Our utility customers keep losing open cable terminations to damp and flooded cable boxes. They want a touch-safe, bolted connector that joins one medium-voltage cable core to a switchgear or transformer bushing. It is only fitted or taken off with the circuit dead and earthed, never under load. Plan on 60,000 a year, sold in threes, at a factory cost of about €35 each.

The bushing is EN 50181 type C: a cone 46 mm across at the tip, 56 at the foot and 90 long, then a 70 mm shoulder 12 long against the flange. Its contact is 22 to 32 mm across, stands 1.5 mm proud of the tip and has an M16 thread 29 deep. The bushings lie horizontally at 100 mm centres, so stay under 90 mm wide. The cable comes straight up from below: 240 mm² copper, 28 to 31 mm over its insulation. The box is 300 mm deep from the bushing's flange to the back wall, and the connector has to go on and come off within that. Keep it under 2.2 kg, because the fitter holds it with one hand. He has ordinary hand tools, a torque wrench, a crimping tool and a hook stick. Before he loosens anything bolted, he must be able to check with a detector that the cable is dead.

Ratings: 24 kV class (many customers run 15 kV), 125 kV impulse, 630 A continuous, 35 kA for one second, IP67 once fitted. We have our own machine shop, epoxy casting, rubber and plastics presses, and a high-voltage test bay. Nearby suppliers do castings, sheet metal, stampings, forgings, cold-formed parts, extrusions, springs, fasteners and plating.

## Design

**What 100 mm between phases decides**

Bare live metal in air needs roughly 220 mm between phases for a 125 kV impulse, and the bushings give me 100 mm between centres. So no live surface may face air. Everything live goes into solid insulation with an earthed skin over it, which also makes the connector safe to touch and indifferent to a flood.

The bushing's thread sits at the end of its cone and can only be reached from behind. A closed elbow would turn the corner but leave no way to the joint. I therefore draw a T: a long arm over the bushing, a leg for the cable, and a rear arm that opens for the fitter.

Depth sets that rear arm. To come off, the housing travels 103.5 mm, from the flange to past the contact. The obvious rear arm is a second type C cone, which would take a standard plug. Even without a second shoulder the crossbar is then 205 mm long, and 205 + 103.5 = 308.5 mm, more than the box has. With a short cone of our own the rear arm ends 53 mm behind the cable's axis. The crossbar is 161.5 mm long and needs 265 mm to come off.

**Keeping the voltage in rubber**

I use three layers of EPDM, cured together. A carbon-filled inner screen surrounds the lug and takes its voltage, so the air round the crimp and the stud sees no field. Insulating EPDM lies over it, then a carbon-filled outer screen 2.5 mm thick, earthed through a tab.

In the crossbar the inner screen is 52 mm across and the outer one 68 mm inside, which leaves 8 mm of insulation. At 125 kV the field on the inner screen is 125 / (26 × ln(34/26)) = 18 kV/mm. More wall would lower it, but filling the permitted 90 mm all round adds about 0.7 litre of rubber, some 0.8 kg, and breaks the 2.2 kg limit. I keep the crossbar at 73 mm, with a 78 mm collar over the bushing's shoulder. The ends of the inner screen are rounded and lift off the joints, so that they lie in rubber.

O-rings would keep water out but leave a film of air along each joint, where discharge starts. So the rubber grips over the whole surface. The front socket is 44 to 54 mm across for the 46 to 56 mm cone, and the mouth is 68 mm for the 70 mm shoulder.

**A plug that is also the nut**

The rear opening needs an insulating plug, and the palm of the lug needs clamping. A separate nut is about 13 mm high. The arm could grow by that and still fit the box, but it costs another piece and another tightening. The cost aim settles it: the plug is the nut.

A stud 58 mm long has 25 mm of M16 thread at each end. One end screws into the bushing with an 8 mm key. The other stands 33 mm out, through the 10 mm palm and a spring washer, and gives 18 mm of full thread in the plug's brass insert. At 75 N m the clamp force is 75 / (0.2 × 0.016) = 23 kN, or about 150 MPa on the thread's 157 mm². Soft copper yields near 70 MPa, so the stud is CuCr1Zr, at about 345 MPa. The force closes between the insert's thread and its face, so the epoxy round it carries the torque but none of this force.

The washer is a bought conical one, 30 mm across, and keeps the force up as the copper settles. A common 39 mm one would press 8.5 mm outside the edge of a 22 mm contact and dish the palm; this one presses 4 mm outside.

The plug is cast epoxy, 43 to 53 mm across, in a socket 3 mm smaller. Its joint is only about 38 mm long, a mean of 3.3 kV/mm at impulse, so the live insert is wide, to spread the voltage along it. A second brass insert, 9.5 mm behind the first, carries the 24 mm hexagon. The two form a small capacitor: with the conductive cap off, a detector on the hexagon shows whether the cable is live. In service the cap earths the hexagon. The hook stick peels it off by a 12 mm eye.

**From the cable to the contact**

One second of fault current at about 143 A/mm² needs 35,000 / 143 = 245 mm² of copper, about what the cable itself has. The lug's barrel, 30 mm outside and 21.5 mm inside, has 344 mm², and the palm about 350 mm² between contact and barrel. At 630 A that is 1.8 A/mm².

The core varies from 28 to 31 mm, so an adapter makes up the difference. Its bore is 26 mm. Free, it is 0.2 mm larger than the 42.5 mm leg; on the cable it swells to between 1.4 and 3.4 mm larger. A lip butts on the end of the core's insulation and so places the stress cone moulded into the other end. The installer cuts the cable's screen 85 mm back, which puts the edge in the middle of the cone's contact. Above that contact the cone flares at 27 degrees and carries the earthed surface out to the leg.

**Tools, presses and the order of fitting**

At 60,000 a year moulds pay for themselves. The two screens are injected first. The inner one is folded into the outer one, both go onto mandrels, and the insulation is injected through a knob on top. The inside of the outer screen narrows by a ramp to its 54 mm cable entry, so that it strips off its core.

Cut from bar, the lug starts as 1.2 kg of copper and ends below 0.4 kg. Forging saves most of that, and leaves the barrel to face and drill and the palm to mill and drill. The stud is cold-headed with its socket and its threads are rolled; both are tinned. The inserts are turned brass, the outer one with milled hexagon and flutes, and epoxy is gelled round them under pressure. Cap, cone and adapter are moulded EPDM, the adapter over its cone.

On site the fitter slides the adapter onto the core, crimps the lug and pushes both into the greased leg. He pushes the housing onto the bushing until the palm meets the contact, screws in the stud, adds the washer, tightens the plug, snaps on the cap and connects the earth lead.

**Against the brief**

- Width: met, 78 mm at the collar, and about 80 mm when it is stretched over the bushing's shoulder.
- Depth: met, 265 mm of the box's 300 to come off, with the stud first taken out through the rear arm; fitted, it takes 192 mm over the cap's eye.
- Mass: met, 1.91 kg.
- Touch-safe: the conductive skin and cap cover everything live, but only with the earth lead connected; their resistance to earth is to be tested.
- Tools: met, with an 8 mm key, a 24 mm socket on the torque wrench, the crimping tool and the hook stick.
- Bushing and cable: met by the sizes above, for cores of 28 to 31 mm.
- 630 A and 35 kA: the lug's barrel and palm suffice, but a 22 mm contact bears on only 153 mm², or 35,000 / 153 = 229 A/mm² in a fault, over the 143 above. The heating there, with the stud's share of the current, must be worked out before release, and heating and fault withstand are to be tested.
- 24 kV class and 125 kV impulse: to be tested. I expect the highest field along a joint on the adapter, at an estimated 9.5 kV/mm, and the highest in the rubber at the inner screen's rounded ends, at an estimated 26 to 29 kV/mm.
- IP67: to be tested, and it depends on the installer, who tapes the leg to the cable's sheath. The adapter ends level with the leg and cannot do it.
- Dead-cable check: provided, to be tested with the customers' detectors.
- Cost: not costed; pieces, moulding and assembly must be priced against the €35 before moulds are ordered. The plug as nut, the forged lug and the headed stud serve it.

Some weak spots stay open. On a 22 mm contact the palm bears at 23,400 / 153 = 153 MPa, above soft copper's yield, so it beds in and relies on the washer to follow; the palm must become harder or the torque lower. The washer is near its limit: I estimate that it goes flat at 25 kN, about 80 N m, so the torque wrench matters. It cannot control friction, though: at a factor of 0.18 instead of 0.2, 75 N m already gives 26 kN, so a washer with a higher flat load, or less torque, is needed. Only friction locks the plug, and its hold through load cycles is to be tested. And because the rear cone is our own, no standard plug fits it.

design.py (build123d, millimetres) builds the pieces and their assembly, and ends with product, the parts list, where each made piece names the folder of its shop programs. Its other words: bodies: what moves as one, the first standing still; joins: how the copies of a body hold; joints: a tree, each at 0 in the pose drawn; after: joints that move first; holds_by: the pair that keeps a setting, or hand, or load; loose: taken away before the rest moves; stops: copies that meet at the end of a range; order: each copy with the way it comes from, and how far; show: about six seconds of the product at work; stands: false if it is held, hung or bolted down; mounted: what a wall, door or bench holds; comes_out: pulls right out; hosted: borne by the machine named in part_of; bends: pressed aside as the other moves; part_of: the larger machine; in_place: wound, tied or threaded where it sits; yearly: how many are made in a year; spec: the ratings, loads, sizes and flows of such a product; tools: tool points with their payload.

FILE: design.py
"""Screened, bolted T connector, 24 kV class, 630 A, for a 240 mm2 cable core."""
from functools import cache
from math import radians, tan

from build123d import *


# Rubber is drawn unstretched, so it overlaps what it grips
# Bushing, cable, earth lead, grease and the tapes that seal the leg to the cable's sheath are the installer's
KV, AMPS, TORQUE = 24, 630, 75  # class (it covers 15 kV networks), rated current, N m on the plug

# Bushing face: EN 50181 outer cone C, with an M16 thread 29 deep
CONE_TIP, CONE_FOOT, CONE_LENGTH = 46, 56, 90
SHOULDER_D, SHOULDER_DEPTH = 70, 12
CONTACT_PROUD = 1.5
THREAD, PITCH = 16, 2
STRETCH, PLUG_STRETCH = 2, 3  # each socket is this much smaller across than what it seals on
LEAD_IN = 1 / tan(radians(30))  # length of a lead-in for each mm of its rise

# Compression lug for 240 mm2 and an M16 stud, sizes from the middle of its hole
PALM_W, PALM_T, PALM_HOLE, PALM_FACED = 41, 10, 17, 22
NECK_W, NECK_T, FORGE_DRAFT = 24, 12, 5
BARREL_D, BARREL_BORE, BARREL_DEPTH, BARREL_MOUTH, BARREL_START, LUG_LENGTH = 30, 21.5, 42, 1, 46, 90

# Housing, sizes from where the two axes cross
HEIGHT = 201
FLOOR = PALM_T / 2 + CONTACT_PROUD  # floor of either socket
FOOT = -FLOOR - CONE_LENGTH
FRONT, REAR = FOOT - SHOULDER_DEPTH, 53
BAR_D, COLLAR_D, COLLAR_LENGTH, COLLAR_RAMP, REAR_ROUND = 73, 78, 18, 2.5, 4
LEG_D, END_D, END_LENGTH, END_RAMP, END_ROUND = 71.5, 66.5, 46, 6, 7
BLEND, RIM = 5, 2
KNOB_D, KNOB_NECK, KNOB_TOP, KNOB_FLANGE = 17, 12, 43, 2
TAB_REACH, TAB_UP, TAB_BASE, TAB_ROUND, TAB_HOLE = 48, 23, 32, 5, 4
WALL, TAB_T, PORT_D, PORT_SUNK = 2.5, 4, 5, 2
RECESS_D, RECESS_DEPTH = 59, 3.5  # rear mouth
ENTRY_MOUTH, ENTRY_D, ENTRY_DEPTH, LEG_BORE = 56, 54, 8, 42.5  # cable entry
ENTRY = [(0, -HEIGHT), (ENTRY_MOUTH / 2, -HEIGHT), (ENTRY_D / 2, LEAD_IN * (ENTRY_MOUTH - ENTRY_D) / 2 - HEIGHT), (ENTRY_D / 2, ENTRY_DEPTH - HEIGHT)]
FUNNEL_END = ENTRY_DEPTH + LEAD_IN * (ENTRY_D - LEG_BORE) / 2

# Inner screen; each of its three ends is a rounded nose, which begins just inside its socket's wall
SLEEVE_D, SLEEVE_FRONT, SLEEVE_REAR = 52, -19, 13
CHAMBER_D, CHAMBER_BORE, DOME, SEAT, CHAMBER_END = 50, 38, -52, -98, -111
THROAT_W, THROAT_WALL = PALM_W - 1, 3  # guides and centres the palm
FRONT_NOSE, REAR_NOSE, LEG_NOSE = 45, THROAT_W, LEG_BORE - 0.2
GRIP_D, GRIP_END = BARREL_D - STRETCH, -48  # grips the barrel above the crimp, and so takes its voltage

# Stud, with the same thread at both ends, and JIS B 1251 1H washer, narrow so that it bears close to the bushing's contact
STUD_THREAD, STUD_WAIST, STUD_CHAMFER, SOCKET_AF, SOCKET_DEPTH = 25, 8, 1.5, 8, 7
STUD_LENGTH, STUD_BLANK = 2 * STUD_THREAD + STUD_WAIST, THREAD - 0.65 * PITCH
WASHER_D, WASHER_BORE, WASHER_T = 30, 17, 3.5

# Insulating plug, the maker's own cone, sizes from the face that clamps
# The short arm sets the cone's length. The wide live insert spreads the voltage along it, so that its peak field is under the bushing's.
PLUG_AT = PALM_T / 2 + WASHER_T
PLUG_TIP, PLUG_FOOT, PLUG_NOSE, PLUG_LENGTH = THROAT_W + PLUG_STRETCH, 53, 1, 45.5
PLUG_CONE = REAR - RECESS_DEPTH - PLUG_AT
KNURL_D, KNURL_LENGTH, INSERT_D, INSERT_LENGTH, INSERT_ROUND = 31, 10, 34, 26, 10
HOLE_DEPTH, RELIEF_D, RELIEF_W = 23, 16.5, 4  # the thread runs out into a relief, and the stud stays 3.5 off the floor
DISC_D, DISC_T, DISC_ROUND = 38, 10, 3
DISC_AT = PLUG_LENGTH - DISC_T
FLUTES, FLUTE_D, FLUTE_DEPTH = 8, 16, 4
FLUTE_AT = (DISC_D + FLUTE_D) / 2 - FLUTE_DEPTH
WAIST_D, WAIST_LENGTH, HEX_AF, HEX_D, HEX_HEIGHT, HEX_CHAMFER = 23, 2.5, 24, 27.5, 8.5, 0.5
HEX_TOP = DISC_T + WAIST_LENGTH + HEX_HEIGHT

# Cap, sizes from the plug's back
CAP_WALL, CAP_PINCH, CAP_SKIRT = 2.5, 1, PLUG_LENGTH - PLUG_CONE
CAP_D = RECESS_D + PLUG_STRETCH  # swollen by the plug, it is 2 tight in the widened rear mouth
EYE_D, EYE_HOLE, EYE_T, EYE_OFF, EYE_UP = 21, 12, 4, 19, 19

# Adapter for cable insulation of 28 to 31 across, sizes from the leg's end
ADAPTER_D = LEG_BORE + 0.2  # the cable swells it, until it is 1.5 to 3.5 tight in the leg
ADAPTER_BORE, ADAPTER_LENGTH, LIP_BORE, LIP_T = 26, HEIGHT + SEAT, 21, 4
TAIL_D, TAIL_ROUND = ENTRY_D + STRETCH, 2
FLARE_END, FLARE_TIP = 38, 3
FLARE_ANGLE, FLARE_R = 27, 3  # the flare opens quickly, so that the wedge of rubber under it is short, and fills without a void


def profile(*corners, axis=Axis.Z):
    """A half section through corners (radius, along) or (radius, along, rounding)."""
    points = [c[:2] if axis == Axis.Z else c[1::-1] for c in corners]
    with BuildSketch() as outline:
        Polygon(*points, align=None)
        for point, corner in zip(points, corners):
            if corner[2:]:
                fillet(outline.vertices().sort_by_distance((*point, 0))[0], corner[2])
    return outline.sketch


def turned(*corners, axis=Axis.Z):
    """The solid of revolution of that half section."""
    with BuildPart() as body:
        with BuildSketch(Plane.XZ):
            add(profile(*corners, axis=axis))
        revolve(axis=axis)
    return body.part


def nose(bore, outside, end, way):
    """Corners of a screen's end, rounded all over: it lifts off the socket's wall, and lies bedded in the insulation"""
    wall = (outside - bore) / 2
    return [(0, end - way * wall), (bore / 2, end - way * wall), (bore / 2, end, 0.4 * wall), (outside / 2, end, 0.55 * wall)]


def tee(bar, leg, blend):
    """Crossbar and leg, blended where they meet."""
    with BuildPart() as body:
        add([bar, leg])
        fillet(body.edges().filter_by(GeomType.BSPLINE), blend)
    return body.part


@cache
def bar_room():
    """Inside of the outer screen's crossbar"""
    r, mouth, step = BAR_D / 2 - WALL, COLLAR_D / 2 - RIM, FRONT + COLLAR_LENGTH - 1
    return turned((0, FRONT), (mouth, FRONT), (mouth, step, 2), (r, step + mouth - r, 2), (r, REAR - WALL, REAR_ROUND - WALL),
                  (RECESS_D / 2, REAR - WALL), (RECESS_D / 2, REAR), (0, REAR), axis=Axis.X)


@cache
def screen_room():
    """Inside of the outer screen; it narrows to the entry by a ramp, on which it strips off its core"""
    r, end, step = LEG_D / 2 - WALL, END_D / 2 - WALL, END_LENGTH - HEIGHT
    leg = turned(*ENTRY, (end, ENTRY_DEPTH + LEAD_IN * (end - ENTRY_D / 2) - HEIGHT, 5), (end, step, 5), (r, step + END_RAMP, 5), (r, 0), (0, 0))
    return tee(bar_room(), leg, BLEND)


@cache
def front_socket():
    """Grips the bushing's shoulder and cone."""
    r = (SHOULDER_D - STRETCH) / 2
    return turned((0, FRONT), (SHOULDER_D / 2, FRONT), (r, FRONT + LEAD_IN * STRETCH / 2, 3), (r, FOOT, 1), ((CONE_FOOT - STRETCH) / 2, FOOT, 2.5),
                  ((CONE_TIP - STRETCH) / 2, -FLOOR, 1), (0, -FLOOR), axis=Axis.X)


@cache
def rear_socket():
    """Takes the washer, the plug and the cap's skirt"""
    tip, foot = THROAT_W / 2, PLUG_AT + PLUG_CONE
    return turned((0, FLOOR), (tip, FLOOR), (tip, PLUG_AT + PLUG_NOSE), ((PLUG_FOOT - PLUG_STRETCH) / 2, foot, 0.5),
                  (RECESS_D / 2, foot), (RECESS_D / 2, REAR), (0, REAR), axis=Axis.X)


@cache
def cable_bore():
    """Takes the adapter through a funnel, the lug's barrel and, in the throat, its palm"""
    r, top = CHAMBER_BORE / 2, BARREL_D / 2 - BARREL_START
    with BuildPart() as bore:
        add(turned(*ENTRY, (LEG_BORE / 2, FUNNEL_END - HEIGHT, 5), (LEG_BORE / 2, SEAT),
                   (r, SEAT), (r, DOME), (GRIP_D / 2, GRIP_END, 2), (GRIP_D / 2, top, 10), (0, top)))
        with BuildSketch(Plane.YZ):
            Circle(THROAT_W / 2)
            Rectangle(THROAT_W, -SEAT, align=(Align.CENTER, Align.MAX))
        extrude(amount=FLOOR, both=True)
    return bore.part


@cache
def inner_screen_outside():
    """Sleeve, flat neck and domed chamber"""
    r = CHAMBER_D / 2
    with BuildPart() as body:
        add(turned(*nose(FRONT_NOSE, SLEEVE_D, SLEEVE_FRONT, -1), *reversed(nose(REAR_NOSE, SLEEVE_D, SLEEVE_REAR, 1)), axis=Axis.X))
        with BuildSketch():
            RectangleRounded(2 * (FLOOR + THROAT_WALL), THROAT_W + 2 * THROAT_WALL, 5)
        extrude(amount=DOME)
        add(turned(*nose(LEG_NOSE, CHAMBER_D, CHAMBER_END, -1), (r, DOME + r, r - 2), (0, DOME + r)))
    return body.part


@cache
def screen_outside():
    """Crossbar with its collar, leg, filling knob and earthing tab."""
    r, collar, step = BAR_D / 2, FRONT + COLLAR_LENGTH, END_LENGTH - HEIGHT
    bar = turned((0, FRONT), (COLLAR_D / 2, FRONT, 0.5), (COLLAR_D / 2, collar, 2), (r, collar + COLLAR_RAMP, 1), (r, REAR, REAR_ROUND), (0, REAR), axis=Axis.X)
    leg = turned((0, -HEIGHT), (END_D / 2, -HEIGHT, END_ROUND), (END_D / 2, step, 5), (LEG_D / 2, step + END_RAMP, 5), (LEG_D / 2, 0), (0, 0))
    with BuildPart() as body:
        add(tee(bar, leg, BLEND))
        add(turned((0, 0), (KNOB_NECK / 2, 0), (KNOB_NECK / 2, KNOB_TOP - KNOB_FLANGE - 1, 1), (KNOB_D / 2, KNOB_TOP - KNOB_FLANGE, 0.5),
                   (KNOB_D / 2, KNOB_TOP - 0.5, 0.8), (KNOB_NECK / 3, KNOB_TOP), (0, KNOB_TOP)))
        with BuildSketch(Plane.XZ):
            with Locations((TAB_REACH, TAB_UP - HEIGHT)):
                Circle(TAB_ROUND)
            with Locations((END_D / 2 - WALL, TAB_UP - HEIGHT)):
                Rectangle(WALL, TAB_BASE)
            make_hull()
            with Locations((TAB_REACH, TAB_UP - HEIGHT)):
                Circle(TAB_HOLE / 2, mode=Mode.SUBTRACT)
        extrude(amount=TAB_T / 2, both=True)
    return body.part


def make_outer_screen():
    with BuildPart() as screen:
        add(screen_outside())
        add(screen_room(), mode=Mode.SUBTRACT)
        with BuildSketch():  # filling port through the knob
            Circle(PORT_D / 2)
        extrude(amount=KNOB_TOP, mode=Mode.SUBTRACT)
    return screen.part


def make_inner_screen():
    with BuildPart() as screen:
        add(inner_screen_outside())
        for socket in (front_socket(), rear_socket(), cable_bore()):
            add(socket, mode=Mode.SUBTRACT)
    return screen.part


def make_insulation():
    with BuildPart() as insulation:
        add(screen_room())
        with BuildSketch():  # what stays in the filling port
            Circle(PORT_D / 2)
        extrude(amount=KNOB_TOP - PORT_SUNK)
        for room in (inner_screen_outside(), front_socket(), rear_socket(), cable_bore()):
            add(room, mode=Mode.SUBTRACT)
    return insulation.part


def lug_forging(length=LUG_LENGTH):
    """Drafted palm and solid barrel."""
    r = BARREL_D / 2
    with BuildPart() as forging:
        with BuildSketch():
            with BuildLine():
                ThreePointArc((0, PALM_W / 2), (-PALM_W / 2, 0), (0, -PALM_W / 2))
                FilletPolyline((0, PALM_W / 2), (PALM_FACED / 2, PALM_W / 2), (BARREL_START, NECK_W / 2), radius=30)
                FilletPolyline((0, -PALM_W / 2), (PALM_FACED / 2, -PALM_W / 2), (BARREL_START, -NECK_W / 2), radius=30)
                Line((BARREL_START, NECK_W / 2), (BARREL_START, -NECK_W / 2))
            make_face()
        extrude(amount=NECK_T / 2, taper=FORGE_DRAFT)
        fillet(forging.edges().group_by(Axis.Z)[-1].sort_by(Axis.X)[:-1], 2)
        mirror(about=Plane.XY)
        add(turned((0, BARREL_START - r), (r, BARREL_START - r, r - 3), (r, length), (0, length), axis=Axis.X))
        fillet(forging.edges().filter_by_position(Axis.X, BARREL_START - r, BARREL_START - 4), 3)
    return forging.part


def make_lug():
    r = BARREL_BORE / 2
    with BuildPart() as lug:
        add(lug_forging())
        with Locations(Plane.XY.offset(PALM_T / 2), -Plane.XY.offset(-PALM_T / 2)):  # contact faces
            Box(2 * PALM_FACED, 2 * PALM_FACED, NECK_T, align=(Align.CENTER, Align.CENTER, Align.MIN), mode=Mode.SUBTRACT)
        Hole(PALM_HOLE / 2)  # for an M16 stud
        bottom = LUG_LENGTH - BARREL_DEPTH
        add(turned((0, bottom - 0.6 * r), (r, bottom), (r, LUG_LENGTH - BARREL_MOUTH), (r + BARREL_MOUTH, LUG_LENGTH), (0, LUG_LENGTH), axis=Axis.X), mode=Mode.SUBTRACT)
    return lug.part


def make_stud():
    """Seats on its thread's run-out in the bushing; a hexagon key turns it through the rear port."""
    r, c = THREAD / 2, STUD_CHAMFER
    with BuildPart() as stud:
        add(turned((0, 0), (r - c, 0), (r, c), (r, STUD_THREAD), (STUD_BLANK / 2, STUD_THREAD), (STUD_BLANK / 2, STUD_LENGTH / 2), (0, STUD_LENGTH / 2)))
        mirror(about=Plane.XY.offset(STUD_LENGTH / 2))
        with BuildSketch(Plane.XY.offset(STUD_LENGTH)):
            RegularPolygon(SOCKET_AF / 2, 6, major_radius=False)
        extrude(amount=-SOCKET_DEPTH, mode=Mode.SUBTRACT)
    return stud.part


def make_spring_washer():
    """Keeps the clamp's force as the copper settles."""
    # Conical, with its rim on the palm, but drawn flat
    with BuildPart() as washer:
        with BuildSketch():
            Circle(WASHER_D / 2)
            Circle(WASHER_BORE / 2, mode=Mode.SUBTRACT)
        extrude(amount=WASHER_T)
    return washer.part


def inner_insert_outline():
    """Knurled next to its face to take the plug's torque, then swelling to key it in the epoxy, then domed."""
    # The knurl is rolled on the lathe, but drawn plain
    r, neck = INSERT_D / 2, KNURL_D / 2
    return [(0, 0), (neck, 0, 0.5), (neck, KNURL_LENGTH, 2), (r, KNURL_LENGTH + 2 * (r - neck), 6), (r, INSERT_LENGTH, INSERT_ROUND), (0, INSERT_LENGTH)]


def make_inner_insert():
    r, relief = THREAD / 2, HOLE_DEPTH - RELIEF_W
    with BuildPart() as insert:
        add(turned(*inner_insert_outline()))
        add(turned((0, 0), (r + 0.25, 0), (r, 0.25), (r, relief), (RELIEF_D / 2, relief), (RELIEF_D / 2, HOLE_DEPTH), (0, HOLE_DEPTH)), mode=Mode.SUBTRACT)
    return insert.part


def make_outer_insert():
    """Blind flutes key the disc in the epoxy against torque and pull; its rim stays whole and round toward the live insert."""
    under = DISC_T + WAIST_LENGTH
    with BuildPart() as insert:
        add(turned((0, 0), (DISC_D / 2, 0, DISC_ROUND), (DISC_D / 2, DISC_T), (WAIST_D / 2, DISC_T), (WAIST_D / 2, under),
                   (HEX_D / 2, under), (HEX_D / 2, HEX_TOP - HEX_CHAMFER), (HEX_AF / 2, HEX_TOP), (0, HEX_TOP)))
        with BuildSketch(Plane.XY.offset(under)):
            Circle(DISC_D / 2)
            RegularPolygon(HEX_AF / 2, 6, major_radius=False, mode=Mode.SUBTRACT)
        extrude(amount=HEX_HEIGHT, mode=Mode.SUBTRACT)
        with BuildSketch(Plane.XY.offset(DISC_ROUND)), PolarLocations(FLUTE_AT, FLUTES):
            Circle(FLUTE_D / 2)
        extrude(amount=DISC_T, mode=Mode.SUBTRACT)
    return insert.part


def make_plug_body():
    """Its back is flush with the outer insert's disc."""
    with BuildPart() as plug:
        add(turned((0, PLUG_NOSE), (PLUG_TIP / 2, PLUG_NOSE, 1), (PLUG_FOOT / 2, PLUG_CONE, 5), (PLUG_FOOT / 2, PLUG_LENGTH, 1.5), (0, PLUG_LENGTH)))
        add(turned(*inner_insert_outline()), mode=Mode.SUBTRACT)
        with Locations((0, 0, DISC_AT)):
            add(make_outer_insert(), mode=Mode.SUBTRACT)
    return plug.part


def make_cap():
    """Its bead snaps under the hexagon; its skirt presses on the outer screen, and so earths the test point. A hook stick peels it off by the eye."""
    top, rim = HEX_TOP - DISC_T, CAP_D / 2
    pocket, bead, skirt = (HEX_D - CAP_PINCH) / 2, (WAIST_D - CAP_PINCH) / 2, (PLUG_FOOT - STRETCH) / 2
    with BuildPart() as cap:
        with BuildSketch(Plane.YZ):
            with Locations((EYE_OFF, EYE_UP)):
                Circle(EYE_D / 2)
                Rectangle(EYE_D, EYE_UP, align=(Align.CENTER, Align.MAX))
        extrude(amount=EYE_T / 2, both=True)
        fillet(cap.edges().filter_by_position(Axis.Z, 1, EYE_UP + EYE_D).filter_by(Axis.X, reverse=True), 1)
        with Locations(Plane.YZ * Pos(EYE_OFF, EYE_UP)):
            Hole(EYE_HOLE / 2)
        add(turned((0, -CAP_SKIRT), (rim - 1.5, -CAP_SKIRT), (rim, 2 - CAP_SKIRT, 2), (rim, CAP_WALL, 3.5),
                   (pocket + CAP_WALL, CAP_WALL, 1.5), (pocket + CAP_WALL, top + CAP_WALL, 3), (0, top + CAP_WALL)))
        add(turned((0, top), (pocket, top, 0.5), (pocket, WAIST_LENGTH), (bead, WAIST_LENGTH, 0.5), (bead, 1.5), (bead + 1.5, 0),
                   (skirt, 0, 1), (skirt, 1 - CAP_SKIRT, 1), (skirt + 1, -CAP_SKIRT), (0, -CAP_SKIRT)), mode=Mode.SUBTRACT)
    return cap.part


def stress_cone_outline():
    """Lies on the cable's screen, and leaves the core at a tangent past its cut edge; the tapered tail presses on the outer screen."""
    r, bore, tail = ADAPTER_D / 2, ADAPTER_BORE / 2, TAIL_D / 2
    start = FLARE_END - (r - FLARE_TIP - bore) / tan(radians(FLARE_ANGLE))
    return [(bore, 0, TAIL_ROUND), (tail, 0, TAIL_ROUND), (tail, FUNNEL_END - LEAD_IN * (tail - r), 3), (r, FUNNEL_END, 5),
            (r, FLARE_END, 1.2), (r - FLARE_TIP, FLARE_END, 2), (bore, start, FLARE_R)]


def adapter_outline():
    """The lip in its nose butts on the end of the core's insulation: it places the cone, and holds it while the housing is pushed on."""
    r, bore, lip = ADAPTER_D / 2, ADAPTER_BORE / 2, ADAPTER_LENGTH - LIP_T
    return [(bore, ENTRY_DEPTH), (r, ENTRY_DEPTH), (r, ADAPTER_LENGTH, 2), (LIP_BORE / 2, ADAPTER_LENGTH, 0.5), (LIP_BORE / 2, lip, 0.5), (bore, lip, 0.5)]


def make_stress_cone():
    return turned(*stress_cone_outline())


def make_adapter():
    with BuildPart() as adapter:
        with BuildSketch(Plane.XZ):
            add(profile(*adapter_outline()))
            add(profile(*stress_cone_outline()), mode=Mode.SUBTRACT)
        revolve(axis=Axis.Z)
    return adapter.part


if __name__ == "__main__":
    crossing = Location((0, 0, HEIGHT))

    def on_axis(x):
        return Location((x, 0, HEIGHT), (0, 90, 0))

    assembly = Compound(children=[
        crossing * make_outer_screen(),  # Outer screen-1
        crossing * make_insulation(),  # Insulation-1
        crossing * make_inner_screen(),  # Inner screen-1
        on_axis(0) * make_lug(),  # Lug-1
        on_axis(-PALM_T / 2 - STUD_THREAD) * make_stud(),  # Stud-1
        on_axis(PALM_T / 2) * make_spring_washer(),  # Spring washer-1
        on_axis(PLUG_AT) * make_inner_insert(),  # Inner insert-1
        on_axis(PLUG_AT + DISC_AT) * make_outer_insert(),  # Outer insert-1
        on_axis(PLUG_AT) * make_plug_body(),  # Plug body-1
        on_axis(PLUG_AT + PLUG_LENGTH) * make_cap(),  # Cap-1
        Location() * make_stress_cone(),  # Stress cone-1
        Location() * make_adapter(),  # Adapter-1
    ])

CAP_OFF, PLUG_OFF = 45, 10 * 360  # mm that the cap is pulled, and degrees until the plug is off its thread and can be lifted out

product = {
    "name": "Screened bolted T connector, 24 kV class, 630 A",
    "yearly": 60000,
    "part_of": "medium-voltage switchgear",
    "pieces": {
        "Outer screen": {"folder": "outer_screen", "material": "rubber EPDM", "finish": "#2f302f rubber"},
        "Insulation": {"folder": "insulation", "material": "rubber EPDM", "finish": "#e03c18 rubber"},
        "Inner screen": {"folder": "inner_screen", "material": "rubber EPDM", "finish": "#2f302f rubber"},
        "Lug": {"folder": "lug", "material": "copper ETP", "finish": "tin"},
        "Stud": {"folder": "stud", "material": "copper CuCr1Zr", "finish": "tin", "threads": [
            {"male": True, "d": THREAD, "pitch": PITCH, "from": [0, 0, 0], "to": [0, 0, STUD_THREAD]},
            {"male": True, "d": THREAD, "pitch": PITCH, "from": [0, 0, STUD_LENGTH], "to": [0, 0, STUD_LENGTH - STUD_THREAD]}]},
        "Spring washer": {"bought": "conical spring washer JIS B 1251 1H M16, 17 x 30 x 3.5", "material": "stainless spring steel 301", "finish": "stainless steel", "grams": 13},
        "Inner insert": {"folder": "inner_insert", "material": "brass C360", "finish": "brass", "threads": [
            {"male": False, "d": THREAD, "pitch": PITCH, "from": [0, 0, 0], "to": [0, 0, HOLE_DEPTH - RELIEF_W]}]},
        "Outer insert": {"folder": "outer_insert", "material": "brass C360", "finish": "brass"},
        "Plug body": {"folder": "plug_body", "material": "cast epoxy", "finish": "#8a4226 plastic"},
        "Cap": {"folder": "cap", "material": "rubber EPDM", "finish": "#2f302f rubber"},
        "Stress cone": {"folder": "stress_cone", "material": "rubber EPDM", "finish": "#2f302f rubber"},
        "Adapter": {"folder": "adapter", "material": "rubber EPDM", "finish": "#9a9c9e rubber"},
    },
    "bodies": {"housing": [], "stud": ["Stud-1"], "plug": ["Outer insert-1", "Plug body-1", "Inner insert-1"], "cap": ["Cap-1"]},
    "joins": [
        ["Insulation-1", "Outer screen-1", "overmould"], ["Insulation-1", "Inner screen-1", "overmould"],
        ["Adapter-1", "Stress cone-1", "overmould"], ["Adapter-1", "Insulation-1", "press"],
        ["Plug body-1", "Inner insert-1", "overmould"], ["Plug body-1", "Outer insert-1", "overmould"],
    ],
    "joints": [
        {"name": "cap", "type": "slide", "on": "plug", "moves": "cap", "at": [REAR, 0, HEIGHT], "axis": [1, 0, 0], "range": [0, CAP_OFF],
         "loose": True, "holds_by": ["Cap-1", "Outer insert-1"]},
        {"name": "plug", "type": "screw", "on": "stud", "moves": "plug", "at": [PLUG_AT, 0, HEIGHT], "axis": [1, 0, 0], "pitch": PITCH,
         "range": [0, PLUG_OFF], "comes_out": True, "after": {"cap": CAP_OFF}, "holds_by": ["Inner insert-1", "Spring washer-1"]},
        # The stud turns in the bushing; with the plug out, it can leave through the rear port before the housing is pulled.
        {"name": "stud", "type": "screw", "on": "housing", "moves": "stud", "at": [-PALM_T / 2, 0, HEIGHT], "axis": [1, 0, 0], "pitch": PITCH,
         "range": [0, 360 * STUD_THREAD / PITCH], "comes_out": True, "hosted": True, "after": {"cap": CAP_OFF, "plug": PLUG_OFF}},
    ],
    "stops": [{"joint": "plug", "at": 0, "between": ["Inner insert-1", "Spring washer-1"]}],
    "bends": [["Cap-1", "Outer insert-1"]],
    "order": [
        {"put": ["Outer screen-1"]},
        {"put": ["Inner screen-1"], "from": [0, 0, -1], "travel": 240},
        {"put": ["Insulation-1"], "in_place": "poured"},
        # The adapter is moulded onto its cone, and goes in together with the lug, on the cable
        {"put": ["Lug-1"], "from": [0, 0, -1], "travel": 230},
        {"group": "adapter", "steps": [{"put": ["Stress cone-1"]}, {"put": ["Adapter-1"], "from": [0, 0, 1], "travel": 30}]},
        {"put": ["@adapter"], "from": [0, 0, -1], "travel": 110},
        {"put": ["Stud-1"], "from": [1, 0, 0], "travel": 90},
        {"put": ["Spring washer-1"], "from": [1, 0, 0], "travel": 55},
        # The plug is cast round its inserts, and is screwed in
        {"group": "plug", "steps": [{"put": ["Inner insert-1", "Outer insert-1"]}, {"put": ["Plug body-1"], "from": [1, 0, 0], "travel": 55}]},
        {"put": ["@plug"], "from": [1, 0, 0], "travel": 55},
        {"put": ["Cap-1"], "from": [1, 0, 0], "travel": 25},
    ],
    "show": [{"move": {"cap": CAP_OFF}, "seconds": 1}, {"move": {"plug": PLUG_OFF}, "seconds": 2}, {"move": {"plug": 0}, "seconds": 2}, {"move": {"cap": 0}, "seconds": 1}],
    "stands": False,
    "mounted": ["Insulation-1"],  # the bushing carries socket, stud and palm, and a cleat under the leg carries the cable
    "spec": {
        # The ratings hold with bushing, cable and earth lead fitted; the fault current is for 1 s.
        "volts": 1000 * KV, "amps": AMPS, "hz": 50, "ka": 35, "bil_kv": 125, "watts_lost": 6, "ip": 67,
        "size": [PLUG_AT + PLUG_LENGTH + EYE_UP + EYE_D / 2 - FRONT, COLLAR_D, HEIGHT + KNOB_TOP], "grams": 1910,
        # The type C socket begins in the insulation and ends in the inner screen.
        "mates": [["Inner screen-1", "elbow C", [FOOT, 0, HEIGHT], [1, 0, 0]], ["Lug-1", "lug M16"], ["Stud-1", "stud M16"],
                  ["Adapter-1", "cable core 28 to 31"], ["Outer screen-1", "earthing eye 4"]],
        "swap": {"pull": [1, 0, 0], "grip": "Outer screen-1", "release": "plug", "live": False, "tools": True},
        "loads": [{"joint": "plug", "newton_metres": TORQUE}],
    },
}
